Subject: Thermal camera for our inspection drones

We buy for a pool of municipal electricity networks. Their line crews fly small drones along overhead lines and through substations in dry weather, looking for hot joints. We need a three-axis gimbal with a built-in 640 x 512 thermal camera, 800 a year under a four-year tender. The first units will be measured against this letter.

The drone's damping plate ends in four pillars, 5 mm across and 8 mm long. M2.5 screws come down through them on a 42 x 48 mm rectangle. The space between the pillars is free. Below the pillar ends there is 85 mm to the ground, whatever the camera's attitude, and the moving part must swing inside a 75 mm circle. The complete unit may weigh 135 g.

The camera must look from 30° above the horizon to straight down, turn 120° to either side and level out 15° of roll, at 100°/s or more. In hover the picture must stay steady to 0.05°. Crews handle the camera roughly: it must take a 10 N sideways push anywhere. It works in air up to 40 °C.

The aircraft supplies 12 V and allows 5 W in normal flight. Its harness ends in one ten-way Micro-Lock Plus plug, 1.25 mm pitch, carrying supply, Ethernet, UART and S.BUS, and it arrives from the rear. Recordings go on a microSD card that the crew changes by hand. The workshops plug in micro HDMI and USB-C.

Those workshops have hand tools and no electronics bench. They must be able to exchange a cable or a circuit board without soldering.

Our ceiling is 2,900 euros a unit, with any tooling paid off within the first year's deliveries. We understand that you have machining, moulding, sheet metal and electronics assembly in house, and regular suppliers for castings, heat treatment, printing, rubber and surface finishing.

The designer's answer:

**What the letter asks of the joints**

The camera itself weighs little, so a crew member's hand sets the loads. 10 N acts at the worst point of the moving part. The motors only need to overcome inertia, cable twist and leftover imbalance, provided that every link is balanced. Steadiness of 0.05° rules out play in the drive.

**1. Hanging the camera inside a 75 mm circle**

The chain is box, yaw motor, yaw arm, roll motor behind the head, roll arm, pitch motor, head. From the pitch axis to the rear of the roll motor's cap is 41.6 mm. With the pitch axis directly under the yaw axis, that cap would swing at √(41.6² + 9.7²) = 42.7 mm, outside the 37.5 mm allowed. I therefore put the pitch axis 10 mm ahead of yaw. The cap then swings at 33.1 mm, and head and roll motor counterweigh each other about yaw.

The head is held on one side only. A fork would add a second arm and bearing and need both sides aligned. At 10 N on the far side of the head, the single pitch joint sees only 51 N on its front bearing, so the fork isn't needed.

**2. No gears**

At a 5 mm gear radius, 0.05° is 0.004 mm of tooth play, which small gears can't hold. Each axis is a direct drive: a bought frameless motor with a 15 mm stator inside a magnet ring 18.4 mm across. It is rated at 3 mN m, with a peak of 5.

- Speed: if all 110 g stood at 33 mm, the inertia would be 1.2 × 10⁻⁴ kg m². With 0.3 mN m allowed for cable twist, 2.7 mN m reaches 120°/s in under 0.1 s.
- Supply: 5 V / 10.5 Ω × 11.4 mN m/A = 5.4 mN m before the driver's own loss.
- Balance: a 5.8 g tungsten disc in the head's far wall, 15.25 mm from the roll axis, sets 88 g mm against the pitch motor.

The price is that the head hangs limp without power.

**3. One joint, used three times**

Smaller motors for pitch and roll would save a few grams but multiply the variants. Under this price ceiling all three joints share motor, bearings, shaft and encoder, and the hubs differ only by the yaw hub's visible rim.

Two 4 x 8 x 3 mm ball bearings sit in an aluminium hub, 6.3 mm between their centres. Yaw is the worst case. With roll against its stop, the head reaches at most 23.7 mm below the roll axis, 57.6 mm below the front bearing. The load there is 10 × (57.6 + 6.3) / 6.3 = 101 N, against a static rating of 140 N. Roll sees 81 N. A wave washer squeezed by 0.2 mm at 21 N/mm gives 4 N of preload and takes out the play.

Away from the stops, the shaft carries 576 N mm at the front bearing. With 3.99 mm outside and a 2.8 mm bore that is 122 MPa, easy for hardened stainless steel 420. Its 2.5 mm press length in the cup sees about 105 MPa.

A lug under the rim of each turning cup runs in a groove of the fixed rim and stops the axis 4° past its range. A lug close to the shaft, 4.4 mm from its axis and beyond the front bearing, would take 75 N from a 10 N push at 33.1 mm. At the yaw stop that would load the front bearing with 10 × (33.9 + 6.3) / 6.3 + 75 × (2.3 + 6.3) / 6.3 = 166 N, more than its 140. At the rim, 9.7 mm out, the lug takes 34 N, and between the bearings: 7 N goes to the front one and 27 N to the rear one. Even on top of the worst push, with its 101 N and 91 N, that makes 108 N and 119 N. The shaft then carries 119 × 6.3 = 750 N mm at the front bearing, or 159 MPa, and its press length sees about 160 MPa; hardened 420 bears that. The cup's 6061-T6 doesn't: the 0.03 mm press fit alone puts about 200 MPa on its bore, which yields from about 160. Less interference, with a longer or bonded seat, has to be worked out before release. The lug touches the groove's end over 0.25 mm², at about 140 MPa, half of what 6061-T6 yields at; its 4.3 mm long root sees about 30 MPa.

**4. Cables through a 2.8 mm hole**

Yaw turns 140° each way, not endlessly, so a slip ring would be cost and length for nothing. Cables run through the hollow shafts and twist.

Drivers in the box would send the roll and pitch motors' phases through the yaw shaft. Instead, each motor has its driver, controller and angle sensor on the board behind it. Only power, data and video cross a joint, in three finished jumpers of two 0.9 mm strands each. Their plugs are 2.6 mm wide and pass the shaft endwise. The angle sensor sits beside the ring magnet, so the bore stays open. Motors plug in too, and nothing is soldered in final assembly or repair.

**5. Arms that clear the head and hide the cable**

Both arms are 11.8 x 5.8 mm in section, with a cable channel in the inner face under a thin cover. The yaw arm slants at 48°, which makes that stretch 18 mm long instead of 25.5 mm round a square corner. The slant clears the turning roll cup by 5 mm. The head never rises more than 23.1 mm above the roll axis within its range, and the yaw cup's underside is at 26.4 mm. Behind the head, 1.3 mm remains to the roll cup.

The weakest section is where the cable enters the yaw arm's rear cup: two side walls with about 14 mm³ of section modulus. Even 10 N from below at the front of the head, 57 mm away, gives only about 40 MPa, where 6061-T6 yields at 276. A sideways push there twists the walls with about 50 MPa of shear, against about 160 at yield.

**6. A box that sits between the pillars**

The ears take the pillars 6.5 mm below the roof, so the box uses the free space above. It measures 50 x 42 x 18.5 mm. The control board lies directly over the yaw motor, which it drives. The video board lies above it, near the seam, with card and USB-C on top and micro HDMI and harness socket below. Both boards drop in from above.

The 1.5 W processor heats the upper shell through an 8 x 8 mm pad squeezed to 1.15 mm: 3.6 K/W, or 5.4 K.

**7. Aluminium from solid**

Moulded plastic would trap the heat and make poor bearing seats. Die casting would need ten dies paid off over 800 units, and the seats would still be machined. I mill or turn these ten kinds of piece from 6061-T6, which needs no dies.

**Making**

- Shells, arms, caps, pitch housing, head shell and cover: milled, black anodised. Most pocket corners suit a 3 mm cutter.
- Hubs: turned from bar, then milled for flat, screws, lead slot and, on the yaw hub's rim, the stop groove.
- Shafts: turned, hardened, ground on journal and press seat.
- Arm covers: 5052 sheet, laser-cut and bent twice.
- Boards: FR4, assembled and tested before fitting.
- Bought: camera core, motors, bearings, magnets, jumpers, tungsten disc, connectors, screws, nuts, washers, spacers, pads.

**Assembly and service**

1. Bond the front bearing into each hub and the stator onto it; press the shaft and bond the magnet ring into each turning cup.
2. Screw the yaw hub to the lower shell and pass the yaw arm's shaft through it. From behind, add spacer, wave washer, rear bearing, shim, nut and encoder magnet.
3. Build the roll joint likewise. Thread the yaw and roll jumpers while the head is off.
4. Fit disc, camera core, gyro board, pitch housing and cover to the head, with its jumper threaded, and close the pitch joint.
5. Plug in the joint boards, screw on the caps, check balance and tape on the arm covers.
6. Stack the two box boards, close the box and calibrate.

For service, a joint board comes out under three screws. A jumper also needs the head unscrewed and, in an arm, its cover peeled off; the yaw jumper needs the box opened as well.

**Check against the letter**

- 640 x 512 camera, ports, harness plug, pillar pattern: met.
- Mass 135 g: met on paper. The design mass is 110 g; a piece-by-piece estimate comes nearer 120 g. To be weighed.
- 75 mm circle: met, 66.2 mm.
- 85 mm below the pillars: met, at most 75.4 mm with roll at its stop and the head at its deepest.
- Travel: met. Pitch 40° up to 110° down, yaw ±140°, roll ±20°.
- 100°/s: met by calculation, 120°/s.
- 0.05° steadiness: to be tested, including in wind.
- 10 N push: met by calculation for bearings, shafts and arms, but open at the shafts' seats in the cups, whose press fit must change. With yaw at its stop no bearing sees more than 119 N against a rating of 140; away from the stop it is 101 N.
- 5 W: to be tested. Three motors at rated torque take 2.2 W, processor 1.5 W and core 0.7 W, so 0.6 W is left for everything else. The four boards' controllers take at least 0.4 W of that (4 × 20 mA × 5 V), and a converter at 90% loses about 0.5 W, which makes 5.3 W. The motors must therefore stay below rated torque in normal flight, or the processor must draw less.
- 40 °C: to be tested. The box's own rise above the air, in hover and on the ground, has yet to be worked out.
- Exchange without soldering: met for cables and the video board, missed for the joint, control and gyro boards. A new one needs its sensor calibrated again, so far a job for the end of our line. The controllers must do it themselves, started over USB-C; that routine has to be written and tested. Motors and front bearings are bonded, so a worn joint goes back to the factory.
- 2,900 euros: not costed, and nor are the milling fixtures, which the first 800 units must pay off. The shared joint, the absence of gears and slip rings, and machining without dies serve it.

Weak spots: nothing is sealed, and the head has open slots, so this is a dry-weather camera. The video processor is still to be chosen, and its board must be laid out for it.

The model below has only a placeholder for the video processor, and the controllers can't yet calibrate themselves. The unchosen processor, with its board, and the shafts' press fit hold up the release for manufacture; the calibration, being software, holds up only the first delivery.

design.py (build123d, millimetres) builds the pieces and their assembly, and ends with product, the parts list, where each made piece names the folder of its shop programs. Its other words: bodies: what moves as one, the first standing still; joins: how the copies of a body hold; joints: a tree, each at 0 in the pose drawn; cables: drawn only; order: each copy with the way it comes from, and how far; show: about six seconds of the product at work; stands: false if it is held, hung or bolted down; mounted: what a wall, door or bench holds; yearly: how many are made in a year; spec: the ratings, loads, sizes and flows of such a product; drives: what moves each axis; tools: tool points with their payload. Part 1 of 2:

FILE: design.py
"""Three-axis gimbal with a 640 x 512 thermal camera, for a small drone."""

from functools import cache
from math import cos, radians, sin, tan
from typing import NamedTuple

from build123d import *


# ---------------------------------------------------------------- axes
AXIS_Z = 12.2  # roll and pitch
PITCH_Y = -10
YAW_FACE, ROLL_FACE, PITCH_FACE = 38.7, 21.2, 13.8  # each motor's fixed face: yaw's from the roll axis, roll's from the yaw axis, pitch's from the roll axis
YAW_RANGE, ROLL_RANGE, PITCH_RANGE = (-140, 140), (-20, 20), (-40, 110)
YAW_POSE, PITCH_POSE = 4, -6
RATED_NM, PEAK_NM, SPEED = 0.003, 0.005, 120
BLACK = "#2c2d2f anodised aluminium"

# ---------------------------------------------------------------- screws
M16, M2, M25 = 1.6, 2, 2.5
PITCH_OF = {M16: 0.35, M2: 0.4, M25: 0.45}
CLEAR = {M16: 1.8, M2: 2.2, M25: 2.7}
SUNK_HEAD = {M16: 3.0, M2: 3.8}  # ISO 7046 M1.6 and DIN 7991 M2, 90 degrees
HEAD_LAND = {M16: 0.15, M2: 0.25}  # the M2 heads stand proud by their land
PAN_D, PAN_H = 3.2, 1.3  # ISO 7045 M1.6
SMALL_SCREW_L, BOARD_SCREW_L, FLANGE_SCREW_L, EAR_SCREW_L, CAP_SCREW_L = 4, 6, 4, 5, 8

# ---------------------------------------------------------------- the joint, three times the same
# Z runs along the axis from the fixed face toward the turning cup; X points along the arm that carries it.
CUP_D, GAP, EDGE, LEAD = 20, 0.3, 0.2, 0.3
FIXED_L = 9.7
HUB_D, HUB_T, HUB_PLAY, COLLAR_T = 18, 2.2, 0.1, 1
HUB_FLAT, HUB_FLAT_R = 0.6, 4  # clocks the hub
TUBE_D, TUBE_L, HUB_BACK, STATOR_STEP_D = 9.6, 6.3, -3, 10.6
BEARING_BORE, BEARING_D, BEARING_W, RACE_D, SHOULDER_D = 4, 8, 3, 5.2, 7  # MR84ZZ, 140 N static
BEARING_ZS = (HUB_BACK, TUBE_L - BEARING_W)
FRONT_SEAT_D, REAR_SEAT_D = BEARING_D + 0.02, BEARING_D + 0.005  # the front ring is bonded; the rear one slides, and takes the preload
JOURNAL_D, CREST_D = BEARING_BORE - 0.01, BEARING_BORE - 0.04  # the inner rings slide over thread and journal, and the nut clamps them
WAVE_D, WAVE_BORE, WAVE_T, WAVE_FREE, WAVE_FITTED, WAVES = 7.9, 6.7, 0.12, 0.7, 0.5, 3  # 21 N/mm, so 4 N of preload
SHOULDER_Z = HUB_BACK + BEARING_W + WAVE_FITTED
HUB_SCREW_R, HUB_SCREW_ANGLES = 7, (25, 145, 265)
LEADS_R, LEADS_ANGLE, LEADS_SLOT_L, LEADS_SLOT_W = 6.5, 216, 4.4, 2  # the motor's plug passes this slot
STOP_R, STOP_W, LUG_ARC, GROOVE_DEPTH, OVERRUN = 9.7, 2, 14, 0.7, 4
LUG_DEPTH, LUG_RS = 0.5, (9.45, 9.95)  # a lug under the turning rim runs so deep in a groove of the fixed one
STATOR_D, STATOR_Z, STACK, SLOTS, GLUE = 15, 1.1, 3, 9, 0.04
YOKE_D, TOOTH_W, TIP_T, SLOT_GAP = 10.8, 1.2, 0.5, 1
COIL_W, COIL_END = 3.2, 0.8
ROTOR_D, ROTOR_Z, ROTOR_L, POLES, AIR_GAP, RING_T, POLE_GAP = 18.4, 0.8, 3.6, 12, 0.2, 0.9, 1.2  # the ring stays unsaturated, and the magnets' width cancels the cogging
ROTOR_STEP_D, WEB_T, WEB_BOSS_D = 17.4, 2.8, 8
WEB_Z = TUBE_L + GAP
WEB_END = WEB_Z + WEB_T
SHAFT_BORE, SHAFT_SEAT_D, SHAFT_PRESS, SHAFT_FLANGE_D, SHAFT_FLANGE_T = 2.8, 5, 0.03, 6.6, 0.5
SHAFT_PITCH, SHAFT_THREAD_Z = 0.5, -2.6  # M4 x 0.5
SHIM_D, SHIM_T, NUT_AF, NUT_T = 5, 0.1, 6, 1.5
MAGNET_D, MAGNET_T, SENSOR_R = 7, 1, 5.5  # 49 mT radial and 20 tangential at the angle sensor, which needs 15
SHIM_Z = HUB_BACK - SHIM_T
NUT_Z = SHIM_Z - NUT_T
SHAFT_END = NUT_Z - MAGNET_T
FLOOR_Z, NUT_ROOM_D, CHAMBER_D = -4, 10, 18.4  # the fixed cup's board chamber
BOARD_Z, BOARD_T, JOINT_BOARD_D = -5.9, 0.8, 18
CABLE_HOLE_D, HARNESS_R, IN_ANGLE, OUT_ANGLE = 4.4, 6, 0, 120  # all sockets face the cap
MOTOR_ANGLE, MOTOR_MOUTH = 240, (5.3, 0.6)  # along that radius and across it
PLUG_ROOM, LAND_W, LAND_R = 2, 4, (2.6, 7.4)  # what lies over a harness plug keeps it home
CAP_T, PILOT_T, CAP_PLAY = 0.7, 0.6, 0.1
CAP_GAP = 0.15  # under rim and tab, so that the posts clamp the board
CAP_SCREW_R, CAP_SCREW_ANGLES, BOSS_D = 7.5, (60, 180, 300), 4
TAB_W, TAB_END, TAB_R = 8.8, 13.9, 1.5
TOOL_R = 1.6  # corners that a 3 mm cutter leaves

# ---------------------------------------------------------------- arms
ARM_W, ARM_T, BEND_R = 11.8, 5.8, 3
INNER_BEVEL, OUTER_BEVEL, NECK_R, FLARE_R, KNEE = 1.3, 0.9, 2.1, 3.1, 15.2
ROOT_R = 1.5  # the blend into the fixed cup, as a 3 mm ball mill leaves it
COVER_D, COVER_W, COVER_T, COVER_PLAY, RECESS = 16.2, 8.4, 0.5, 0.15, 0.55
COVER_END, COVER_END_R = 10.6, 3  # corners that a long 6 mm tool leaves
COVER_TIP = COVER_END + 2 * COVER_PLAY  # room for what two bends stray
CABLE_ROOM_D, CHANNEL_W, CHANNEL_DEPTH = 14, 6.4, 4.2
CABLE_PAD_L, CABLE_PAD_W, LANE_DEPTH = 4, 6, 1  # foam holds the cables against the cover
CHANNEL_START, CHANNEL_PAST, RECESS_PAST = 0.5, 1.5, 3.4  # along the slant, from its corners
PASSAGE_W, PASSAGE_END, PASSAGE_Z = 7, 13.4, -4.4  # from the board chamber into the arm
UNDERCUT_X, UNDERCUT_T, UNDERCUT_D = 11.7, 2.5, 8  # for a T-slot cutter


class Arm(NamedTuple):
    """Z is the turning cup's axis and Y the fixed cup's; they meet at the origin."""

    rotor_face: float  # Z of the fixed face that the turning cup runs against
    cup_l: float
    stator_face: float  # Y of the fixed cup's face
    slant: float
    travel: tuple  # of what turns against the fixed cup, about that joint's Z
    clock: float  # where X points at the turning cup's joint, from the arm's X

    @property
    def bottom(self):
        return self.rotor_face - GAP - self.cup_l

    @property
    def back(self):
        return self.stator_face + FIXED_L

    @property
    def rotor_plane(self):
        return Plane((0, 0, self.rotor_face), (cos(radians(self.clock)), sin(radians(self.clock)), 0), (0, 0, -1))

    @property
    def stator_plane(self):
        return Plane((0, self.stator_face, 0), (0, 0, 1), (0, -1, 0))

    @property
    def slant_plane(self):
        """On the slant's inner face at its lower corner: Y runs up the slant, Z out of the metal."""
        return Plane((0, *self.corners(0)[1]), (1, 0, 0), (0, -sin(radians(self.slant)), -cos(radians(self.slant))))

    @property
    def slant_l(self):
        upper, lower = self.corners(0)
        return (upper[1] - lower[1]) / sin(radians(self.slant))

    @property
    def channel_y(self):
        """The centre of the level channel's round end, which stays clear of the fixed cup."""
        return min(self.corners(0)[0][0] + CHANNEL_PAST, self.stator_face - EDGE) - COVER_W / 2

    def corners(self, depth):
        """(Y, Z) of the upper and the lower bend, so deep under the inner face."""
        z_low = KNEE - (ARM_T - depth) * tan(radians(90 - self.slant) / 2)
        y_low, z_up = self.back - ARM_T + depth, self.bottom + depth
        return (y_low - (z_up - z_low) / tan(radians(self.slant)), z_up), (y_low, z_low)


PITCH_TRAVEL = (-PITCH_RANGE[1], -PITCH_RANGE[0])
YAW_ARM = Arm(YAW_FACE, 12, ROLL_FACE, 48, ROLL_RANGE, 90)
ROLL_ARM = Arm(ROLL_FACE - PITCH_Y, 11.2, PITCH_FACE, 55, PITCH_TRAVEL, 0)

# ---------------------------------------------------------------- head: origin where pitch and roll axes meet
HEAD_LEFT, HEAD_RIGHT, HEAD_H, HEAD_R = -16.8, 6, 21.4, 2
HEAD_FRONT, HEAD_BACK, HEAD_COVER_T = -15.3, 14, 1
HEAD_W, HEAD_X = HEAD_RIGHT - HEAD_LEFT, (HEAD_LEFT + HEAD_RIGHT) / 2
FACET, FACET_ANGLE, FRONT_BEVEL = 3.2, 30, 0.3
LEDGE_W, LEDGE_L, LEDGE_DEPTH, LEDGE_R = 0.9, 4.1, 0.2, 1.05  # a shallow step along each facet
LENS_X, LENS_MOUTH_D, BARREL_D, LOCK_RING_D, GLASS_D = -6, 15.3, 14, 12.6, 10.6
BARREL_SUNK, GLASS_SUNK, GLASS_RISE, GLASS_T = 0.65, 2, 1.2, 1.5
CORE_W, CORE_R, CORE_PLAY, CORE_FACE_L = 17.3, 1.55, 0.1, 3
CORE_L, CORE_BODY_W, CORE_BODY_R, CORE_SCREW_PITCH, CORE_THREAD_L, LENS_L = 22, 16.5, 2.55, 12, 4.5, 12
SEAT_Y, SEAT_T, SEAT_WINDOW = HEAD_FRONT + CORE_L, 2, 9
HEAD_WALL, GYRO_BOARD_W = 1, 16.2
GYRO_Y = SEAT_Y + SEAT_T + BOARD_T
SPIGOT_T = HEAD_BACK - GYRO_Y - PLUG_ROOM
COVER_SCREW_INSET, COVER_SCREW_DEPTH, COVER_BOSS_R = 1.9, 3.6, 1.7
VENT_W, VENT_L, VENT_Y, VENT_PITCH, VENTS = 1.5, 17, -3, 3, 3
FLANGE_L, FLANGE_H, FLANGE_R, FLANGE_T, FLANGE_SUNK, FLANGE_PLAY = 25.2, 17.4, 2.1, 1.2, 0.8, 0.1
FLANGE_SCREW_PITCH = (20.6, 12.8)
WEIGHT_D, WEIGHT_T, WEIGHT_X, WEIGHT_Y = 16, 1.5, -16, -1.5  # in the left wall, it balances the pitch motor about the roll axis
SIDE_HOLE_D, SIDE_SLOT_W, SIDE_SLOT_END = WEIGHT_D + 0.1, 5, 11.8  # the way of the weight and the cable into the head
FLANGE_KEY_AT, FLANGE_KEY_D, FLANGE_KEY_H = (-6.5, 4), 2.5, 1  # it finds the side hole only if the head faces forward

# ---------------------------------------------------------------- box: origin in the middle of its bottom
BOX_W, BOX_D, BOX_H, BOX_R, BOX_EDGE_R, SPLIT = 50, 42, 18.5, 3, 1, 10
WALL, FLOOR, ROOF, SEAM = 1, 1, 0.8, 0.15
YAW_IN_BOX = (-0.7, 0.7)
UPPER_EAR_T, LOWER_EAR_T, EAR_R, EAR_BLEND, TONGUE_R = 2, 3.5, 2.5, 1.05, 1
MOUNT_PITCH, SHELL_SCREW_PITCH = (42, 48), (32.5, 46)
YAW_BOSS_D = 20.4
POST_X, POST_YS, POST_D, POST_DEPTH = 21, (-9.5, 17), 4, 2.8
CONTROL_Z, SPACER_L, SPACER_D, VIDEO_T = -BOARD_Z - COLLAR_T, PLUG_ROOM, 3.2, 1
VIDEO_Z = CONTROL_Z + BOARD_T + SPACER_L
VIDEO_TOP = VIDEO_Z + VIDEO_T
BOARD_PLAY, CONTROL_FRONT, CONTROL_NOTCH = 0.2, -12, (21, 7.2)
BOARD_SIZE = (BOX_W - 2 * (WALL + BOARD_PLAY), BOX_D - 2 * (WALL + BOARD_PLAY))
CARD_X, CARD_W, CARD_H, CARD_L, CARD_SHELL_T = -4.8, 14.8, 1.85, 14.5, 0.2  # microSD push-push socket
CARD_SLOT_X, CARD_SLOT = -1.3, (11.4, 1.1)  # takes a microSD card, 11 x 1
HDMI_X, HDMI_W, HDMI_H, HDMI_L, HDMI_DEPTH, HDMI_TONGUE = 8.6, 6.5, 3, 7.5, 5.5, (4.3, 4.7)  # HDMI type D
USB_Y, USB_W, USB_H, USB_L, USB_DEPTH, USB_TONGUE = 8.3, 8.94, 3.26, 7.35, 6.2, (6.69, 5.1)  # USB type C
LINK_X, LINK_W, LINK_H, LINK_L, LINK_OUT, LINK_PITCH = -4.5, 15.5, 4.2, 5.8, 2.2, 1.25  # Molex Micro-Lock Plus 505567, ten pins
LINK_SHELF_W, SHELF_R = 16, 0.5  # the video board reaches through the wall to carry it
PORT_PLAY, PORT_INSET, SHELL_T, TONGUE_T = 0.15, 0.15, 0.3, 0.7
PROCESSOR_AT, PROCESSOR_W, PROCESSOR_H = (11, 1), 10, 0.9  # QFN-88
PAD_W, PAD_T, PAD_GAP, LOWER_PAD_AT = 8, 1.5, 1.15, (19, 3.5)
STACK_AT, STACK_L, STACK_W, STACK_BASE, BLADE = (13, 14), 8.6, 3.4, 0.5, (7, 1.8)  # Hirose DF40C(2.0), 30 pins, 2 high when mated

# ---------------------------------------------------------------- wiring
SOCKET_L, SOCKET_W, MATED_H, HEADER, HEADER_Z = 5.25, 2.3, 0.8, (4.3, 1.5), 0.2  # Hirose BM24, ten signal and two power contacts
PADDLE_W, PADDLE_T, PADDLE_ENDS, BOOT = 2.6, 0.25, (-2.5, 5.2), (1.6, 2, 0.9)  # the plug passes a shaft endwise, with its wires trailing along its back
KEY_X, KEY_D, KEY_HOLE_D, KEY_SUNK = 3.7, 0.6, 0.8, 0.3  # the plug's key pin, and its hole in the board
WIRES_H, GRIP_L, GRIP_Y = 1.5, 2, 2.4  # the wires leave a plug so high over the board, and cross a foam grip
GYRO_SOCKET_X = 3.4
CABLE_D, CABLE_BEND, LANE = 0.9, 2.7, 0.5  # a jumper is two strands of six wires of 0.3
BOOT_X = CABLE_BEND + LANE  # the wires leave the boot here, and make a quarter turn about X = Y = BOOT_X
MOTOR_SOCKET, MOTOR_PLUG, PLUG_OUT, MOTOR_PITCH = (4.6, 2.7, 1.75), (3.2, 3.2, 1.1), 1, 0.8  # JST SUR, three pins
LEAD_D, LEAD_BEND = 0.39, 1.2  # the motors' leads, AWG 32
PLUG_GRIP = 0.04


# ================================================================ places and outlines
def polar(r, angle):
    return r * cos(radians(angle)), r * sin(radians(angle))


def four(pitch, centre=(0, 0)):
    return [(centre[0] + i * pitch[0] / 2, centre[1] + j * pitch[1] / 2) for i, j in ((1, 1), (-1, 1), (-1, -1), (1, -1))]


def groove_ends(travel):
    """The angles of the stop groove's round ends, which meet the turning cup's lug just past each end of the travel."""
    reach = LUG_ARC / 2 + OVERRUN
    return travel[0] - reach, travel[1] + reach


def on_top(board, thickness, x, y, turn=0):
    return board * Pos(x, y, thickness) * Rot(0, 0, turn)


def under(board, x, y, turn=0):
    return board * Pos(x, y) * Rot(0, 0, turn) * Rot(0, 180, 0)


HUB_SCREWS = [polar(HUB_SCREW_R, a) for a in HUB_SCREW_ANGLES]
CAP_SCREWS = [polar(CAP_SCREW_R, a) for a in CAP_SCREW_ANGLES]
LEADS = polar(LEADS_R, LEADS_ANGLE)
# on the joint board; a harness plug's key and boot lie on its X axis, and its wires turn off along Y
SOCKET_IN, SOCKET_OUT = under(Location(), *polar(HARNESS_R, IN_ANGLE), IN_ANGLE - 90), under(Location(), *polar(HARNESS_R, OUT_ANGLE), OUT_ANGLE + 90)
SOCKET_MOTOR = under(Rot(0, 0, MOTOR_ANGLE), *MOTOR_MOUTH)
SOCKET_GYRO = on_top(Location(), BOARD_T, GYRO_SOCKET_X, 0, -90)
BOARD_IN_JOINT = Pos(0, 0, BOARD_Z - BOARD_T)
POSTS = [(side * POST_X, y) for y in POST_YS for side in (-1, 1)]
CORE_SCREWS = four((CORE_SCREW_PITCH, CORE_SCREW_PITCH), (LENS_X, 0))
COVER_SCREWS = four((HEAD_W - 2 * COVER_SCREW_INSET, HEAD_H - 2 * COVER_SCREW_INSET), (HEAD_X, 0))
YAW_PLANE_IN_BOX = Plane((*YAW_IN_BOX, -COLLAR_T), (0, 1, 0), (0, 0, -1))
FLANGE_SEAT_X, SIDE_SLOT_X = HEAD_RIGHT - FLANGE_SUNK, LENS_X + (CORE_W + CORE_PLAY - CORE_BODY_R) / 2
FLANGE_Z = PITCH_FACE - FLANGE_SEAT_X - FLANGE_T


def across_head(y):
    """A plane across the lens axis; its Z points forward."""
    return Plane.XZ.offset(-y)


def turned(*outline):
    """A solid of revolution about Z, from (diameter, z) corners."""
    with BuildPart() as body:
        with BuildSketch(Plane.XZ):
            Polygon(*[(d / 2, z) for d, z in outline], align=None)
        revolve(axis=Axis.Z)
    return body.part


def sunk_hole(thread, depth, flush=False):
    """A countersunk clearance hole from z = 0 down."""
    land = HEAD_LAND[thread] * flush
    mouth = SUNK_HEAD[thread] + 2 * land
    return turned((0, 0), (mouth, 0), (CLEAR[thread], (CLEAR[thread] - mouth) / 2), (CLEAR[thread], -depth), (0, -depth))


def strip(width, start, end, radius):
    """A rounded strip along X."""
    with BuildSketch() as outline:
        with Locations(((start + end) / 2, 0)):
            RectangleRounded(end - start, width, radius)
    return outline.sketch


def corners_of(sketch):
    """The vertices at which an outline has a kink."""
    found = []
    for v in sketch.vertices():
        ways = [e.tangent_at(end) for e in sketch.edges() for end in (0, 1) if (e.position_at(end) - Vector(v)).length < 1e-5]
        if len(ways) == 2 and ways[0].cross(ways[1]).length > 0.01:
            found.append(v)
    return found


def paddle(length, blend):
    """A cup's circle that runs out into the arm, along +Y."""
    with BuildSketch() as outline:
        Circle(CUP_D / 2)
        Rectangle(ARM_W, length, align=(Align.CENTER, Align.MIN))
        fillet([v for v in corners_of(outline) if v.Y < length - 0.1], blend)
    return outline.sketch


def lead_in(outline, size=LEAD):
    """The chamfer at the mouth of a pocket with this outline, from z = 0 down."""
    with BuildPart() as mouth:
        extrude(Pos(0, 0, -size) * outline, size, taper=-45)
    return mouth.part


def stop_arc(start, end):
    """The plan of the stop's lug or groove: their round ends fit each other."""
    with BuildSketch() as slot:
        SlotArc(Edge.make_circle(STOP_R, start_angle=start, end_angle=end), STOP_W)
    return slot.sketch


def stop_groove(travel):
    """What is cut out of a fixed rim for the stop."""
    with BuildPart() as groove:
        extrude(stop_arc(*groove_ends(travel)), GROOVE_DEPTH, dir=(0, 0, -1))
    return groove.part


def stop_lug():
    """Hangs from a turning cup's rim, and is rooted in its wall."""
    inner, outer = LUG_RS
    with BuildPart() as lug:
        with BuildSketch(Plane.XY.offset(-LUG_DEPTH)):
            Circle(outer)
            Circle(inner, mode=Mode.SUBTRACT)
            add(stop_arc(-LUG_ARC / 2, LUG_ARC / 2), mode=Mode.INTERSECT)
        extrude(amount=LUG_DEPTH + ROTOR_Z)
    return lug.part


def hub_plan(play=0):
    """A hub's pilot, with its flat."""
    with BuildSketch() as plan:
        Circle((HUB_D - play) / 2)
        with Locations((0, (HUB_D - play) / 2 - HUB_FLAT)):
            Rectangle(HUB_D, HUB_D, align=(Align.CENTER, Align.MIN), mode=Mode.SUBTRACT)
        fillet(corners_of(plan), HUB_FLAT_R)
    return plan.sketch


def leads_slot():
    with BuildSketch() as slot:
        with Locations(LEADS):
            SlotOverall(LEADS_SLOT_L, LEADS_SLOT_W, rotation=LEADS_ANGLE + 90)
    return slot.sketch


def key_hole(socket):
    return tuple((socket * Pos(KEY_X, 0)).position)[:2]


def board_holes(*sockets):
    """The holes of a board behind a joint: for the jumper, the motor's plug, and the keys of the harness plugs."""
    with BuildSketch() as holes:
        Circle(CABLE_HOLE_D / 2)
        SlotCenterPoint(Vector(LEADS) + polar(LEADS_SLOT_L / 3, MOTOR_ANGLE), LEADS, LEADS_SLOT_W)
        with Locations(*map(key_hole, sockets)):
            Circle(KEY_HOLE_D / 2)
    return holes.sketch


def rotor_seat():
    """What is cut out of a turning cup: the rotor ring's seat and the shaft's bore."""
    seat_end = ROTOR_Z + ROTOR_L
    with BuildPart() as room:
        add(turned((0, GAP), (ROTOR_D + 2 * EDGE, GAP), (ROTOR_D, GAP + EDGE), (ROTOR_D, seat_end), (ROTOR_STEP_D, seat_end), (ROTOR_STEP_D, WEB_Z),
                   (SHAFT_SEAT_D, WEB_Z), (SHAFT_SEAT_D, WEB_END - LEAD), (SHAFT_SEAT_D + 2 * LEAD, WEB_END), (0, WEB_END)))
    return room.part


def hub_seat(mouth):
    """What is cut out for a bearing hub: its recess, the nut's room, and the holes for the screws and the motor's leads."""
    with BuildPart() as room:
        extrude(Plane.XY.offset(-HUB_T) * hub_plan(), mouth + HUB_T)
        add(Pos(0, 0, mouth) * lead_in(hub_plan()))
        with BuildSketch(Plane.XY.offset(FLOOR_Z)):
            Circle(NUT_ROOM_D / 2)
            add(leads_slot())
        extrude(amount=-FLOOR_Z - HUB_T)
        with Locations(*[Location((x, y, FLOOR_Z), (180, 0, 0)) for x, y in HUB_SCREWS]):
            add(sunk_hole(M16, -FLOOR_Z - HUB_T, flush=True))
    return room.part


def board_chamber():
    """What is cut out of a fixed cup from behind: the board's room, the cap's tab and the cables' passage."""
    with BuildPart() as room:
        with BuildSketch(Plane.XY.offset(-FIXED_L)):
            Circle(CHAMBER_D / 2)
        extrude(amount=FIXED_L + BOARD_Z)
        add(turned((0, -FIXED_L), (CHAMBER_D + 2 * LEAD, -FIXED_L), (CHAMBER_D, LEAD - FIXED_L), (0, LEAD - FIXED_L)))
        with BuildSketch(Plane.XY.offset(BOARD_Z)) as between_bosses:
            Circle(CHAMBER_D / 2)
            with Locations(*CAP_SCREWS):
                Circle(BOSS_D / 2, mode=Mode.SUBTRACT)
            fillet(corners_of(between_bosses), TOOL_R)
        extrude(amount=FLOOR_Z - BOARD_Z)
        extrude(Plane.XY.offset(-FIXED_L) * strip(TAB_W + CAP_PLAY, 0, TAB_END + CAP_PLAY, TOOL_R), PILOT_T + CAP_GAP)
        extrude(Plane.XY.offset(-FIXED_L) * strip(PASSAGE_W, 0, PASSAGE_END, TOOL_R), FIXED_L + PASSAGE_Z)
        with BuildSketch(Plane.XY.offset(PASSAGE_Z)):
            SlotCenterPoint((UNDERCUT_X / 2, 0), (0, 0), UNDERCUT_D)
        extrude(amount=-UNDERCUT_T)
        with BuildSketch(Plane.XY.offset(BOARD_Z)):
            with Locations(*CAP_SCREWS):
                Circle(M2 / 2)
        extrude(amount=-BOARD_Z - HUB_T)
    return room.part


# ================================================================ arms
@cache
def arm_skin(arm):
    """Two cups, and the bevelled arm that flows from one into the other."""
    neck, root = CUP_D / 2 + 0.5, CUP_D / 2 + ROOT_R
    inner, outer = arm.corners(0), arm.corners(ARM_T)
    with BuildPart() as bar:
        with BuildSketch(Plane.YZ) as side:
            Polygon((neck, arm.bottom), *inner, (inner[1][0], root), (arm.back, root), *outer[::-1], (neck, arm.bottom + ARM_T), align=None)
            fillet([v for v in side.vertices() if v.X > neck + 0.1 and v.Y > root + 0.1], BEND_R)
        extrude(amount=ARM_W / 2, both=True)
        for depth, bevel in ((0, INNER_BEVEL), (ARM_T, OUTER_BEVEL)):
            (y0, z0), (y1, z1) = arm.corners(depth)
            chamfer([e for x in (-ARM_W / 2, ARM_W / 2) for e in bar.edges().filter_by_position(Axis.X, x - 0.01, x + 0.01)
                     if e.distance_to(Wire.make_polygon([(x, neck, z0), (x, y0, z0), (x, y1, z1), (x, y1, root)], close=False)) < 0.01
                     and e.center().Y > neck + 0.01 and e.center().Z > root + 0.01], bevel)
    with BuildPart() as skin:
        add(bar.part)
        add(Plane.XY.offset(arm.bottom) * arm_end(neck, NECK_R))
        add(Plane((0, arm.back - ARM_T, 0), (-1, 0, 0), (0, 1, 0)) * arm_root(root))
        add(arm.rotor_plane * barrel(GAP, GAP + arm.cup_l - ARM_T / 2, GAP))
        add(arm.stator_plane * barrel(-FIXED_L, 0, 0))
    return skin.part


def arm_end(length, blend, above=0):
    """above: how far the inner bevels run on past the inner face."""
    with BuildPart() as end:
        extrude(Pos(0, 0, -above) * paddle(length, blend), ARM_T + above)
        for level, bevel in ((0, INNER_BEVEL + above), (-1, OUTER_BEVEL)):
            chamfer([e for e in end.edges().group_by(Axis.Z)[level] if e.center().Y < length - 0.01], bevel)
    return end.part


def arm_root(length):
    """The arm's flared end, whose inner face blends into the fixed cup."""
    with BuildPart() as root:
        add(arm_end(length, FLARE_R, above=ROOT_R))
        with BuildSketch(Plane.XZ):
            with Locations((CUP_D / 2, 0)):
                RectangleRounded(CUP_D, ARM_T, ROOT_R, align=(Align.MIN, Align.MAX))
        revolve(axis=Axis.Z, mode=Mode.SUBTRACT)
    return root.part


def barrel(start, end, seam):
    """A cup's outside along Z, with a broken edge at the seam."""
    with BuildPart() as cup:
        with BuildSketch(Plane.XY.offset(start)):
            Circle(CUP_D / 2)
        extrude(amount=end - start)
        chamfer(cup.edges().filter_by_position(Axis.Z, seam - 0.01, seam + 0.01), SEAM)
    return cup.part


def build_arm(arm):
    level = Plane((0, 0, arm.bottom), (0, 1, 0), (0, 0, 1))
    slant = Plane(arm.slant_plane.origin, arm.slant_plane.y_dir, arm.slant_plane.z_dir)
    upright = arm.stator_plane.offset(ARM_T - FIXED_L)
    with BuildPart() as piece:
        add(arm_skin(arm))
        add(arm.rotor_plane * rotor_seat(), mode=Mode.SUBTRACT)
        add(arm.rotor_plane * stop_lug())
        add(arm.stator_plane * hub_seat(0), mode=Mode.SUBTRACT)
        add(arm.stator_plane * stop_groove(arm.travel), mode=Mode.SUBTRACT)
        add(arm.stator_plane * board_chamber(), mode=Mode.SUBTRACT)
        # the cover's recess and the cable channel: level, slanted and upright
        for d, depth in ((COVER_D, RECESS), (CABLE_ROOM_D, GAP + arm.cup_l - WEB_END)):
            with BuildSketch(level):
                Circle(d / 2)
                SlotCenterPoint((arm.channel_y / 2, 0), (0, 0), COVER_W)
            extrude(amount=depth, mode=Mode.SUBTRACT)
        for width, past, depth in ((COVER_W, RECESS_PAST, RECESS), (CHANNEL_W, CHANNEL_PAST, CHANNEL_DEPTH)):
            extrude(slant.offset(-depth) * strip(width, CHANNEL_START, arm.slant_l + past, TOOL_R), depth + ARM_T / 2 + 1, mode=Mode.SUBTRACT)
        with BuildSketch(upright.offset(-RECESS)):
            add(strip(COVER_W, COVER_END, KNEE + COVER_END_R, COVER_END_R))
            with Locations((KNEE, 0)):
                Circle(COVER_W / 2)
        extrude(amount=ARM_T, mode=Mode.SUBTRACT)
    return piece.part


def make_yaw_arm():
    return build_arm(YAW_ARM)


def make_roll_arm():
    return build_arm(ROLL_ARM)


def build_arm_cover(arm):
    """A keyhole of sheet, bent twice, that closes the cable channel."""
    width, end = COVER_W - 2 * COVER_PLAY, COVER_TIP
    face, rear = arm.corners(0), arm.corners(COVER_T)
    with BuildPart() as cover:
        with BuildSketch(Plane.YZ) as side:
            Polygon((0, arm.bottom), *face, (face[1][0], end), (rear[1][0], end), *rear[::-1], (0, arm.bottom + COVER_T), align=None)
            for corners, radius in ((face, BEND_R), (rear, BEND_R + COVER_T)):
                fillet([side.vertices().sort_by_distance((*c, 0))[0] for c in corners], radius)
        extrude(amount=width / 2, both=True)
        with BuildSketch(Plane.XY.offset(arm.bottom)):
            Circle(COVER_D / 2 - COVER_PLAY)
        extrude(amount=COVER_T)
        with BuildSketch(arm.stator_plane):
            with Locations((end, 0)):
                Rectangle(2 * COVER_END_R, 2 * width)
            add(strip(width, end, KNEE + COVER_END_R, COVER_END_R - COVER_PLAY), mode=Mode.SUBTRACT)
        extrude(amount=-FIXED_L, mode=Mode.SUBTRACT)
    return cover.part


def make_yaw_arm_cover():
    return build_arm_cover(YAW_ARM)


def make_roll_arm_cover():
    return build_arm_cover(ROLL_ARM)


# ================================================================ joint pieces
def hub_outline(collar):
    """(diameter, z) round a hub's outside, from its back to its tip; the yaw hub has a rim that shows under the box."""
    flange = HUB_D - HUB_PLAY
    rim = [(flange, -COLLAR_T), (CUP_D, -COLLAR_T), (CUP_D, -SEAM), (CUP_D - 2 * SEAM, 0)] if collar else [(flange, 0)]
    return [(TUBE_D - 2 * EDGE, HUB_BACK), (TUBE_D, HUB_BACK + EDGE), (TUBE_D, -HUB_T), (flange - 2 * LEAD, -HUB_T), (flange, LEAD - HUB_T), *rim,
            (STATOR_STEP_D, 0), (STATOR_STEP_D, STATOR_Z), (TUBE_D, STATOR_Z), (TUBE_D, TUBE_L - EDGE), (TUBE_D - 2 * EDGE, TUBE_L)]


def build_hub(collar):
    front, rear, tip = FRONT_SEAT_D, REAR_SEAT_D, TUBE_L
    with BuildPart() as hub:
        add(turned(*hub_outline(collar), (front + 2 * EDGE, tip), (front, tip - EDGE), (front, BEARING_ZS[1]), (SHOULDER_D, BEARING_ZS[1]),
                   (SHOULDER_D, SHOULDER_Z), (rear, SHOULDER_Z), (rear, HUB_BACK + LEAD), (rear + 2 * LEAD, HUB_BACK)))
        if collar:  # the other two hubs sit in an arm's cup, whose rim has the groove
            add(stop_groove(YAW_RANGE), mode=Mode.SUBTRACT)
        with BuildSketch(Plane.XY.offset(-HUB_T)):
            Circle(CUP_D)
            add(hub_plan(HUB_PLAY), mode=Mode.SUBTRACT)
        extrude(amount=HUB_T - COLLAR_T * collar, mode=Mode.SUBTRACT)
        with BuildSketch():
            with Locations(*HUB_SCREWS):
                Circle(M16 / 2)
            add(leads_slot())
        extrude(amount=-HUB_T, mode=Mode.SUBTRACT)
    return hub.part


def make_bearing_hub():
    return build_hub(collar=False)


def make_yaw_collar():
    return build_hub(collar=True)


def shaft_outline():
    """(diameter, z) from the threaded end to the flange."""
    seat, top = SHAFT_SEAT_D + SHAFT_PRESS, WEB_END + SHAFT_FLANGE_T
    return [(CREST_D - 2 * LEAD, SHAFT_END), (CREST_D, SHAFT_END + LEAD), (CREST_D, SHAFT_THREAD_Z), (JOURNAL_D, SHAFT_THREAD_Z), (JOURNAL_D, TUBE_L),
            (SHAFT_SEAT_D - 0.1, TUBE_L), (seat, WEB_Z), (seat, WEB_END), (SHAFT_FLANGE_D, WEB_END), (SHAFT_FLANGE_D, top)]


def make_hollow_shaft():
    """Hardened and ground, and pressed into the turning cup; its flange carries what hangs on the joint"""
    top = WEB_END + SHAFT_FLANGE_T
    with BuildPart() as shaft:
        add(turned(*shaft_outline(), (SHAFT_BORE + 2 * SHAFT_FLANGE_T, top), (SHAFT_BORE, WEB_END), (SHAFT_BORE, SHAFT_END + SEAM), (SHAFT_BORE + 2 * SEAM, SHAFT_END)))
    return shaft.part


def make_motor_cap():
    pilot = (CHAMBER_D - CAP_PLAY) / 2
    with BuildPart() as cap:
        with BuildSketch(Plane.XY.offset(-FIXED_L - CAP_GAP)):
            Circle(CUP_D / 2)
        extrude(amount=CAP_GAP - CAP_T)
        chamfer(cap.edges().group_by(Axis.Z)[0], LEAD)
        # the tab that is let into the arm, and the pilot
        extrude(Plane.XY.offset(-FIXED_L - CAP_GAP) * strip(TAB_W, 0, TAB_END, TAB_R + CAP_PLAY), CAP_GAP + PILOT_T)
        chamfer(cap.edges().group_by(Axis.Z)[-1], LEAD)
        with BuildSketch(Plane.XY.offset(-FIXED_L - CAP_GAP)):
            Circle(pilot)
        extrude(amount=CAP_GAP + PILOT_T)
        with BuildSketch(Plane.XY.offset(-FIXED_L)):
            Circle(TAB_END + TAB_W)
            Circle(CUP_D / 2, mode=Mode.SUBTRACT)
        extrude(amount=-CAP_GAP, mode=Mode.SUBTRACT)
        # two lands keep the harness plugs home, and three posts hold the board down
        with BuildSketch(Plane.XY.offset(PILOT_T - FIXED_L)):
            with Locations(Rot(0, 0, IN_ANGLE), Rot(0, 0, OUT_ANGLE)):
                add(strip(LAND_W, *LAND_R, TOOL_R))
        extrude(amount=FIXED_L - PILOT_T + BOARD_Z - BOARD_T - PLUG_ROOM)
        with BuildSketch(Plane.XY.offset(PILOT_T - FIXED_L)):
            with Locations(*CAP_SCREWS):
                Circle(BOSS_D / 2 - EDGE)
            Circle(pilot, mode=Mode.INTERSECT)
        extrude(amount=FIXED_L - PILOT_T + BOARD_Z - BOARD_T)
        with Locations(*[Location((x, y, -FIXED_L - CAP_T), (180, 0, 0)) for x, y in CAP_SCREWS]):
            add(sunk_hole(M2, FIXED_L), mode=Mode.SUBTRACT)
    return cap.part


def flange_plan(play=0):
    with BuildSketch() as plan:
        RectangleRounded(FLANGE_L + play, FLANGE_H + play, FLANGE_R + play / 2)
    return plan.sketch


def make_pitch_housing():
    with BuildPart() as housing:
        extrude(Plane.XY.offset(FLANGE_Z) * flange_plan(), FLANGE_T)
        chamfer(housing.edges().group_by(Axis.Z)[-1], LEAD)
        with BuildSketch(Plane.XY.offset(FLANGE_Z + FLANGE_T)):
            with Locations(FLANGE_KEY_AT):
                Circle(FLANGE_KEY_D / 2)
        extrude(amount=FLANGE_KEY_H)
        chamfer(housing.edges().group_by(Axis.Z)[-1], LEAD)
        with BuildSketch(Plane.XY.offset(WEB_END)):
            Circle(WEB_BOSS_D / 2)
        extrude(amount=-WEB_T)
        add(barrel(GAP, PITCH_FACE - HEAD_RIGHT - FLANGE_PLAY, GAP))
        add(rotor_seat(), mode=Mode.SUBTRACT)
        add(stop_lug())
        with Locations(*[Location((x, y, FLANGE_Z), (180, 0, 0)) for x, y in four(FLANGE_SCREW_PITCH)]):
            add(sunk_hole(M2, FLANGE_T), mode=Mode.SUBTRACT)
    return housing.part


def make_joint_board():
    """Controller, driver and angle sensor of one joint"""
    with BuildPart() as board:
        with BuildSketch():
            Circle(JOINT_BOARD_D / 2)
            add(board_holes(SOCKET_IN, SOCKET_OUT), mode=Mode.SUBTRACT)
            for angle in CAP_SCREW_ANGLES:
                SlotCenterPoint(polar(JOINT_BOARD_D / 2, angle), polar(CAP_SCREW_R, angle), CLEAR[M2], mode=Mode.SUBTRACT)
        extrude(amount=BOARD_T)
    return board.part


# ================================================================ head
def head_room(play=0):
    """The room behind the core's seat, between the cover screws' bosses."""
    left, right, half = HEAD_LEFT + HEAD_WALL + play, LENS_X + (CORE_W + CORE_PLAY) / 2 - play, HEAD_H / 2 - HEAD_WALL - play
    with BuildSketch() as room:
        with Locations(((left + right) / 2, 0)):
            Rectangle(right - left, 2 * half)
        with Locations(*[p for p in COVER_SCREWS if p[0] < 0]):
            Circle(COVER_BOSS_R + play, mode=Mode.SUBTRACT)
        fillet(corners_of(room), TOOL_R - play)
    return room.sketch


def core_pocket(radius):
    with BuildSketch() as pocket:
        with Locations((LENS_X, 0)):
            RectangleRounded(CORE_W + CORE_PLAY, CORE_W + CORE_PLAY, radius + CORE_PLAY / 2)
    return pocket.sketch


def corner_ledges():
    """The plan of the steps along the four facets, about the head's middle."""
    short = FACET + LEDGE_W * 2 ** 0.5 - LEDGE_L
    with BuildSketch() as ledges:
        for i, j in four((2, 2)):
            inward = [(-HEAD_R, -HEAD_R), (LEDGE_L, -HEAD_R), (LEDGE_L, short), (short, LEDGE_L), (-HEAD_R, LEDGE_L)]
            Polygon(*[(i * (HEAD_W / 2 - a), j * (HEAD_H / 2 - b)) for a, b in inward[::round(i * j)]], align=None)
        fillet(ledges.vertices(), LEDGE_R)
    return ledges.sketch


def make_head_shell():
    with BuildPart() as shell:
        with BuildSketch(across_head(HEAD_BACK)):
            with Locations((HEAD_X, 0)):
                RectangleRounded(HEAD_W, HEAD_H, HEAD_R)
        extrude(amount=HEAD_BACK - HEAD_FRONT)
        chamfer(shell.edges().group_by(Axis.Y)[0], FRONT_BEVEL)
        # a facet across each front corner
        for x, z in four((HEAD_W - FACET, HEAD_H - FACET)):
            out = Vector(x / abs(x), 0, z / abs(z)).normalized()
            split(bisect_by=Plane((HEAD_X + x, HEAD_FRONT, z), z_dir=out * cos(radians(FACET_ANGLE)) - Vector(0, sin(radians(FACET_ANGLE)), 0)), keep=Keep.BOTTOM)
        extrude(across_head(HEAD_FRONT) * Pos(HEAD_X, 0) * corner_ledges(), -LEDGE_DEPTH, mode=Mode.SUBTRACT)
        # the core goes in from the front, onto its seat
        for radius, depth in ((CORE_R, CORE_FACE_L + EDGE), (CORE_BODY_R, CORE_L)):
            extrude(across_head(HEAD_FRONT) * core_pocket(radius), -depth, mode=Mode.SUBTRACT)
        add(across_head(HEAD_FRONT) * lead_in(core_pocket(CORE_R), SEAM), mode=Mode.SUBTRACT)
        extrude(across_head(HEAD_BACK) * head_room(), HEAD_BACK - SEAT_Y - SEAT_T, mode=Mode.SUBTRACT)
        add(across_head(HEAD_BACK) * Rot(180, 0, 0) * lead_in(head_room()), mode=Mode.SUBTRACT)
        with BuildSketch(across_head(SEAT_Y)):
            with Locations((LENS_X, 0)):
                RectangleRounded(SEAT_WINDOW, SEAT_WINDOW, TOOL_R)
            with Locations(*CORE_SCREWS):
                Circle(CLEAR[M16] / 2)
        extrude(amount=-SEAT_T, mode=Mode.SUBTRACT)
        with BuildSketch(across_head(HEAD_BACK)):
            with Locations(*COVER_SCREWS):
                Circle(M16 / 2)
        extrude(amount=COVER_SCREW_DEPTH, mode=Mode.SUBTRACT)
        # the pitch flange's recess and screws, the cable's way, and the side hole that ends as the weight's seat
        extrude(Plane.YZ.offset(HEAD_RIGHT) * flange_plan(FLANGE_PLAY), -FLANGE_SUNK, mode=Mode.SUBTRACT)
        add(Plane.YZ.offset(HEAD_RIGHT) * lead_in(flange_plan(FLANGE_PLAY), SEAM), mode=Mode.SUBTRACT)
        with BuildSketch(Plane.YZ.offset(HEAD_RIGHT)):
            add(strip(SIDE_SLOT_W, 0, SIDE_SLOT_END, TOOL_R))
            with Locations(*four(FLANGE_SCREW_PITCH)):
                Circle(M2 / 2)
        extrude(amount=SIDE_SLOT_X - HEAD_RIGHT, mode=Mode.SUBTRACT)
        with BuildSketch(Plane.YZ.offset(HEAD_RIGHT)):
            with Locations((WEIGHT_Y, 0)):
                Circle(SIDE_HOLE_D / 2)
        extrude(amount=WEIGHT_X - HEAD_RIGHT, mode=Mode.SUBTRACT)
        with BuildSketch(Plane.XY.offset(HEAD_H / 2)):
            with Locations((LENS_X, VENT_Y)), GridLocations(VENT_PITCH, 0, VENTS, 1):
                SlotOverall(VENT_L, VENT_W, rotation=90)
        extrude(amount=-HEAD_H / 4, mode=Mode.SUBTRACT)
    return shell.part


def make_head_cover():
    with BuildPart() as cover:
        with BuildSketch(across_head(HEAD_BACK)):
            with Locations((HEAD_X, 0)):
                RectangleRounded(HEAD_W, HEAD_H, HEAD_R)
        extrude(amount=-HEAD_COVER_T)
        chamfer(cover.edges().filter_by(Plane.XZ), SEAM)
        extrude(across_head(HEAD_BACK) * head_room(CAP_PLAY), SPIGOT_T)  # locates the cover, keeps the plug home and balances the lens
        chamfer(cover.edges().group_by(Axis.Y)[0], LEAD)
        with Locations(*[Location((x, HEAD_BACK + HEAD_COVER_T, z), (-90, 0, 0)) for x, z in COVER_SCREWS]):
            add(sunk_hole(M16, HEAD_COVER_T), mode=Mode.SUBTRACT)
    return cover.part


def make_gyro_board():
    """Gyro and the core's interface"""
    with BuildPart() as board:
        with BuildSketch() as outline:
            Rectangle(GYRO_BOARD_W, GYRO_BOARD_W)
            fillet(outline.vertices(), (GYRO_BOARD_W - CORE_SCREW_PITCH) / 2)
            with GridLocations(CORE_SCREW_PITCH, CORE_SCREW_PITCH, 2, 2):
                Circle(CLEAR[M16] / 2, mode=Mode.SUBTRACT)
            with Locations(key_hole(SOCKET_GYRO)):
                Circle(KEY_HOLE_D / 2, mode=Mode.SUBTRACT)
        extrude(amount=BOARD_T)
    return board.part


# ================================================================ box
@cache
def eared_outline():
    """The box's plan with its four two-lobed ears."""
    (outer_x, outer_y), (inner_x, inner_y) = four(MOUNT_PITCH)[0], four(SHELL_SCREW_PITCH)[0]
    with BuildSketch() as plan:
        RectangleRounded(BOX_W, BOX_D, BOX_R)
        for i, j in four((2, 2)):
            for x, y in ((outer_x, outer_y), (inner_x, inner_y)):
                SlotCenterPoint((i * x, j * (y - EAR_R)), (i * x, j * y), 2 * EAR_R)
        fillet(corners_of(plan), EAR_BLEND)
    return plan.sketch


def port_windows():
    """The four ports as (port's middle on the wall's outside, width along the wall, bottom, top); a tongue of the upper shell closes those that lie under the seam."""
    return {"card": ((CARD_X, -BOX_D / 2), CARD_W + 2 * PORT_PLAY, VIDEO_TOP - PORT_PLAY, VIDEO_TOP + CARD_H + PORT_PLAY),
            "usb": ((-BOX_W / 2, USB_Y), USB_W + 2 * PORT_PLAY, VIDEO_TOP - PORT_PLAY, VIDEO_TOP + USB_H + PORT_PLAY),
            "hdmi": ((HDMI_X, -BOX_D / 2), HDMI_W + 2 * PORT_PLAY, VIDEO_Z - HDMI_H - PORT_PLAY, VIDEO_Z + PORT_PLAY),
            "link": ((LINK_X, BOX_D / 2), LINK_SHELF_W + 2 * PORT_PLAY, VIDEO_Z - LINK_H - PORT_PLAY, VIDEO_TOP + PORT_PLAY)}


def through_wall(at, width):
    """The plan of a notch through the wall."""
    with BuildSketch() as notch:
        with Locations(at):
            Rectangle(width, 2 * WALL + 1, rotation=90 * (abs(at[0]) == BOX_W / 2))
    return notch.sketch


def tub(outside, plate_t, ear_t):
    """One half of the box, from its outside face to the seam."""
    inward = 1 if outside < SPLIT else -1
    with BuildPart() as half:
        extrude(Plane.XY.offset(SPLIT) * eared_outline(), -inward * ear_t)
        chamfer(half.edges().filter_by(Plane.XY), SEAM)
        with BuildSketch(Plane.XY.offset(outside)):
            RectangleRounded(BOX_W, BOX_D, BOX_R)
        extrude(amount=SPLIT - outside - inward * ear_t / 2)
        fillet(half.edges().filter_by_position(Axis.Z, outside - 0.01, outside + 0.01), BOX_EDGE_R)
        with BuildSketch(Plane.XY.offset(SPLIT)):
            RectangleRounded(BOX_W - 2 * WALL, BOX_D - 2 * WALL, BOX_R - WALL + 0.1)
        extrude(amount=outside - SPLIT + inward * plate_t, mode=Mode.SUBTRACT)
    return half.part


def make_lower_shell():
    with BuildPart() as shell:
        add(tub(0, FLOOR, LOWER_EAR_T))
        # the yaw boss, the boards' posts and a heat boss
        with BuildSketch(Plane.XY.offset(FLOOR)):
            with Locations(YAW_IN_BOX):
                Circle(YAW_BOSS_D / 2)
        extrude(amount=-FLOOR_Z - COLLAR_T - FLOOR)
        for heat_boss, top in ((False, CONTROL_Z), (True, CONTROL_Z - PAD_GAP)):
            with BuildSketch(Plane.XY.offset(FLOOR)):
                RectangleRounded(BOX_W - WALL, BOX_D - WALL, BOX_R - WALL / 2)
                add(floor_between_posts(heat_boss), mode=Mode.SUBTRACT)
            extrude(amount=top - FLOOR)
        add(YAW_PLANE_IN_BOX * hub_seat(-COLLAR_T), mode=Mode.SUBTRACT)
        with BuildSketch(Plane.XY.offset(CONTROL_Z)):
            with Locations(*POSTS):
                Circle(M16 / 2)
        extrude(amount=-POST_DEPTH, mode=Mode.SUBTRACT)
        for at, width, bottom, _ in port_windows().values():
            extrude(Plane.XY.offset(bottom) * through_wall(at, width), SPLIT, mode=Mode.SUBTRACT)
        with BuildSketch(Plane.XY.offset(SPLIT)):
            with GridLocations(*SHELL_SCREW_PITCH, 2, 2):
                Circle(M2 / 2)
            with GridLocations(*MOUNT_PITCH, 2, 2):  # M2.5 on 42 x 48 for the damping plate
                Circle(M25 / 2)
        extrude(amount=-LOWER_EAR_T, mode=Mode.SUBTRACT)
    return shell.part


def floor_between_posts(heat_boss):
    with BuildSketch() as floor:
        Rectangle(BOX_W - 2 * WALL, BOX_D - 2 * WALL)
        for x, y in POSTS:
            out = Vector(x / abs(x), y > 0)
            with Locations(Vector(x, y) + out * POST_D / 2):
                RectangleRounded(2 * POST_D, POST_D * (1 + out.Y) + 0.01, POST_D / 2, mode=Mode.SUBTRACT)
        if heat_boss:
            with Locations((LOWER_PAD_AT[0] + PAD_W / 2, LOWER_PAD_AT[1])):
                RectangleRounded(2 * PAD_W, PAD_W, 1, mode=Mode.SUBTRACT)
        fillet(corners_of(floor), BOX_R - WALL + 0.1)
    return floor.sketch

def make_upper_shell():
    with BuildPart() as shell:
        add(tub(BOX_H, ROOF, UPPER_EAR_T))
        with BuildSketch(Plane.XY.offset(BOX_H - ROOF)):  # takes the processor's heat
            with Locations(PROCESSOR_AT):
                RectangleRounded(PAD_W, PAD_W, 1)
        extrude(amount=VIDEO_TOP + PROCESSOR_H + PAD_GAP - BOX_H + ROOF)
        for at, width, _, top in port_windows().values():
            if top > SPLIT:
                extrude(Plane.XY.offset(top) * through_wall(at, width), -SPLIT, mode=Mode.SUBTRACT)
            else:
                with BuildSketch(Plane.XY.offset(top)):
                    with Locations((at[0], at[1] * (1 - WALL / BOX_D))):
                        Rectangle(width - 2 * PORT_PLAY, WALL)
                extrude(amount=SPLIT + SEAM - top)
                fillet(shell.edges().filter_by(Axis.Y).filter_by_position(Axis.Z, top - 0.01, top + 0.01), TONGUE_R)
        with Locations(*[(x, y, SPLIT + UPPER_EAR_T) for x, y in four(SHELL_SCREW_PITCH)]):
            add(sunk_hole(M2, UPPER_EAR_T), mode=Mode.SUBTRACT)
        with BuildSketch(Plane.XY.offset(SPLIT)):
            with GridLocations(*MOUNT_PITCH, 2, 2):
                Circle(CLEAR[M25] / 2)
        extrude(amount=UPPER_EAR_T, mode=Mode.SUBTRACT)
    return shell.part


def make_video_board():
    """Processor, flash, card slot and ports"""
    with BuildPart() as board:
        with BuildSketch() as outline:
            RectangleRounded(*BOARD_SIZE, BOX_R - WALL)
            with Locations((LINK_X, 0)):
                Rectangle(LINK_SHELF_W, BOX_D / 2 + LINK_OUT, align=(Align.CENTER, Align.MIN))
            fillet(corners_of(outline), SHELF_R)
            with Locations(*POSTS):
                Circle(CLEAR[M16] / 2, mode=Mode.SUBTRACT)
        extrude(amount=VIDEO_T)
    return board.part


def make_control_board():
    """Gimbal controller, 5 V converter, and the yaw motor's driver and angle sensor"""
    rear = BOARD_SIZE[1] / 2
    with BuildPart() as board:
        with BuildSketch() as outline:
            with Locations((0, (CONTROL_FRONT + rear) / 2)):
                Rectangle(BOARD_SIZE[0], rear - CONTROL_FRONT)
            with Locations((LINK_X, rear)):
                Rectangle(CONTROL_NOTCH[0], 2 * CONTROL_NOTCH[1], mode=Mode.SUBTRACT)
            fillet(outline.vertices(), BOX_R - WALL)
            with Locations(*POSTS):
                Circle(CLEAR[M16] / 2, mode=Mode.SUBTRACT)
        extrude(amount=BOARD_T)
        extrude(YAW_PLANE_IN_BOX * board_holes(SOCKET_OUT), BOARD_Z, mode=Mode.SUBTRACT)
    return board.part


# ================================================================ bought parts
def ring(bore, outside, start, length):
    return turned((bore, start), (outside, start), (outside, start + length), (bore, start + length))


def stator_locations(radius):
    return PolarLocations(radius, SLOTS, start_angle=LEADS_ANGLE)


def make_stator_core():
    """Laminations with nine teeth"""
    with BuildPart() as core:
        with BuildSketch(Plane.XY.offset(STATOR_Z)):
            Circle(STATOR_D / 2)
            Circle(STATOR_D / 2 - TIP_T, mode=Mode.SUBTRACT)
            with PolarLocations(STATOR_D / 2, SLOTS, start_angle=LEADS_ANGLE + 180 / SLOTS):
                Rectangle(4 * TIP_T, SLOT_GAP, mode=Mode.SUBTRACT)
            with stator_locations(0):
                Rectangle((STATOR_D - TIP_T) / 2, TOOTH_W, align=(Align.MIN, Align.CENTER))
            Circle(YOKE_D / 2)
            Circle((TUBE_D + GLUE) / 2, mode=Mode.SUBTRACT)
        extrude(amount=STACK)
    return core.part


def make_stator_winding():
    """Nine coils in star, and their links"""
    start, end = YOKE_D / 2 + 0.05, STATOR_D / 2 - TIP_T - 0.25
    with BuildPart() as coil:
        with BuildSketch(Plane.YZ.offset(start)):
            RectangleRounded(COIL_W, STACK + 2 * COIL_END, 1)
            Rectangle(TOOTH_W, STACK, mode=Mode.SUBTRACT)
        extrude(amount=end - start)
    with BuildPart() as winding:
        with Locations((0, 0, STATOR_Z + STACK / 2)), stator_locations(0):
            add(coil.part)
        add(ring(YOKE_D + 0.4, YOKE_D + 1.4, STATOR_Z - COIL_END + 0.1, 0.4))
    return winding.part


def make_rotor_ring():
    """A steel ring with twelve magnets"""
    with BuildPart() as rotor:
        with BuildSketch(Plane.XY.offset(ROTOR_Z)):
            Circle(ROTOR_D / 2 - RING_T)
            with PolarLocations(STATOR_D / 2, POLES):
                Rectangle(4, POLE_GAP, mode=Mode.SUBTRACT)
            Circle(STATOR_D / 2 + AIR_GAP, mode=Mode.SUBTRACT)
        extrude(amount=ROTOR_L)
        add(ring(ROTOR_D - 2 * RING_T, ROTOR_D - GLUE, ROTOR_Z, ROTOR_L))
    return rotor.part


def make_bearing_inner():
    return ring(BEARING_BORE, RACE_D, 0, BEARING_W)


def make_bearing_outer():
    with BuildPart() as outer:
        add(ring(RACE_D, BEARING_D, 0, BEARING_W))
        chamfer(outer.edges().filter_by(GeomType.CIRCLE).group_by(SortBy.RADIUS)[-1], SEAM)
    return outer.part


def make_shim():
    return ring(BEARING_BORE + 0.05, SHIM_D, 0, SHIM_T)


def make_race_spacer():
    """Between the inner rings; it goes on the shaft before the rear bearing"""
    return ring(BEARING_BORE + 0.05, SHIM_D, BEARING_ZS[0] + BEARING_W, BEARING_ZS[1] - BEARING_ZS[0] - BEARING_W)


def make_wave_washer():
    """Pushes the rear outer ring away from the hub's shoulder; drawn at its free height"""
    foot, rise = WAVE_BORE / 2 * sin(radians(180 / WAVES)), WAVE_FREE - WAVE_T
    with BuildPart() as wave:
        with BuildSketch(Plane.YZ):
            with BuildLine():
                for z in (0, WAVE_T):
                    Spline((-foot, z), (0, z + rise), (foot, z), tangents=((1, 0), (1, 0)))
                for side in (-1, 1):
                    Polyline((side * foot, 0), (side * WAVE_D, 0), (side * WAVE_D, WAVE_T), (side * foot, WAVE_T))
            make_face()
        extrude(amount=WAVE_D)
        with BuildSketch(Plane.XZ.rotated((0, 0, -180 / WAVES))):
            with Locations((WAVE_BORE / 2, 0)):
                Rectangle((WAVE_D - WAVE_BORE) / 2, 4 * WAVE_FREE, align=(Align.MIN, Align.CENTER))
        revolve(axis=Axis.Z, revolution_arc=360 / WAVES, mode=Mode.INTERSECT)
    with BuildPart() as washer:
        with PolarLocations(0, WAVES):
            add(wave.part)
    return washer.part


def make_shaft_nut():
    """A thin bearing lock nut: its three threads hold 1 kN"""
    with BuildPart() as nut:
        with BuildSketch():
            RegularPolygon(NUT_AF / 2, 6, major_radius=False)
            Circle(BEARING_BORE / 2, mode=Mode.SUBTRACT)
        extrude(amount=NUT_T)
        add(turned((0, 0), (NUT_AF, 0), (NUT_AF + NUT_T / tan(radians(37)), NUT_T / 2), (NUT_AF, NUT_T), (0, NUT_T)), mode=Mode.INTERSECT)
    return nut.part


def make_encoder_magnet():
    return ring(BEARING_BORE, MAGNET_D, 0, MAGNET_T)


def make_balance_weight():
    return turned((0, 0), (WEIGHT_D - 2 * LEAD, 0), (WEIGHT_D, LEAD), (WEIGHT_D, WEIGHT_T), (0, WEIGHT_T))


def make_cable_pad():
    """Takes the twist off the plugs; 4 mm of foam, drawn squeezed by a third"""
    with BuildPart() as pad:
        Box(CABLE_PAD_W, CABLE_PAD_L, CHANNEL_DEPTH - LANE_DEPTH - CABLE_D / 2, align=(Align.CENTER, Align.CENTER, Align.MIN))
    return pad.part


def make_cable_grip():
    """Holds the jumper against what lies over it, between its plug and the shaft; 1.6 mm of firm foam, drawn squeezed by a third"""
    with BuildPart() as grip:
        Box(LAND_W, GRIP_L, WIRES_H - CABLE_D / 2, align=(Align.CENTER, Align.CENTER, Align.MIN))
    return grip.part


def make_board_spacer():
    return ring(CLEAR[M16], SPACER_D, 0, SPACER_L)


def cross_recess(top):
    """A cross recess PH0, from z = top down."""
    with BuildPart() as recess:
        with Locations((0, 0, top - 0.45)):
            Box(2, 0.4, 0.9)
            Box(0.4, 2, 0.9)
        add(turned((0, top), (1.8, top), (0.6, top - 0.8), (0, top - 0.8)), mode=Mode.INTERSECT)
    return recess.part


def sunk_screw(thread, length):
    """z = 0 is where its cone begins; the length counts from the top of the head."""
    head, land = SUNK_HEAD[thread], HEAD_LAND[thread]
    with BuildPart() as screw:
        add(turned((0, land), (head, land), (head, 0), (thread, (thread - head) / 2), (thread, land - length + EDGE), (thread - 2 * EDGE, land - length), (0, land - length)))
        if thread == M2:
            with BuildSketch(Plane.XY.offset(land)):
                RegularPolygon(1.3 / 2, 6, major_radius=False)
            extrude(amount=-0.8, mode=Mode.SUBTRACT)
        else:
            add(cross_recess(land), mode=Mode.SUBTRACT)
    return screw.part


def make_cap_screw():
    return sunk_screw(M2, CAP_SCREW_L)


def make_ear_screw():
    return sunk_screw(M2, EAR_SCREW_L)


def make_flange_screw():
    return sunk_screw(M2, FLANGE_SCREW_L)


def make_small_screw():
    return sunk_screw(M16, SMALL_SCREW_L)


def make_board_screw():
    with BuildPart() as screw:
        add(turned((0, PAN_H), (2, PAN_H), (PAN_D, 0.6), (PAN_D, 0), (M16, 0), (M16, EDGE - BOARD_SCREW_L), (M16 - 2 * EDGE, -BOARD_SCREW_L), (0, -BOARD_SCREW_L)))
        add(cross_recess(PAN_H), mode=Mode.SUBTRACT)
    return screw.part
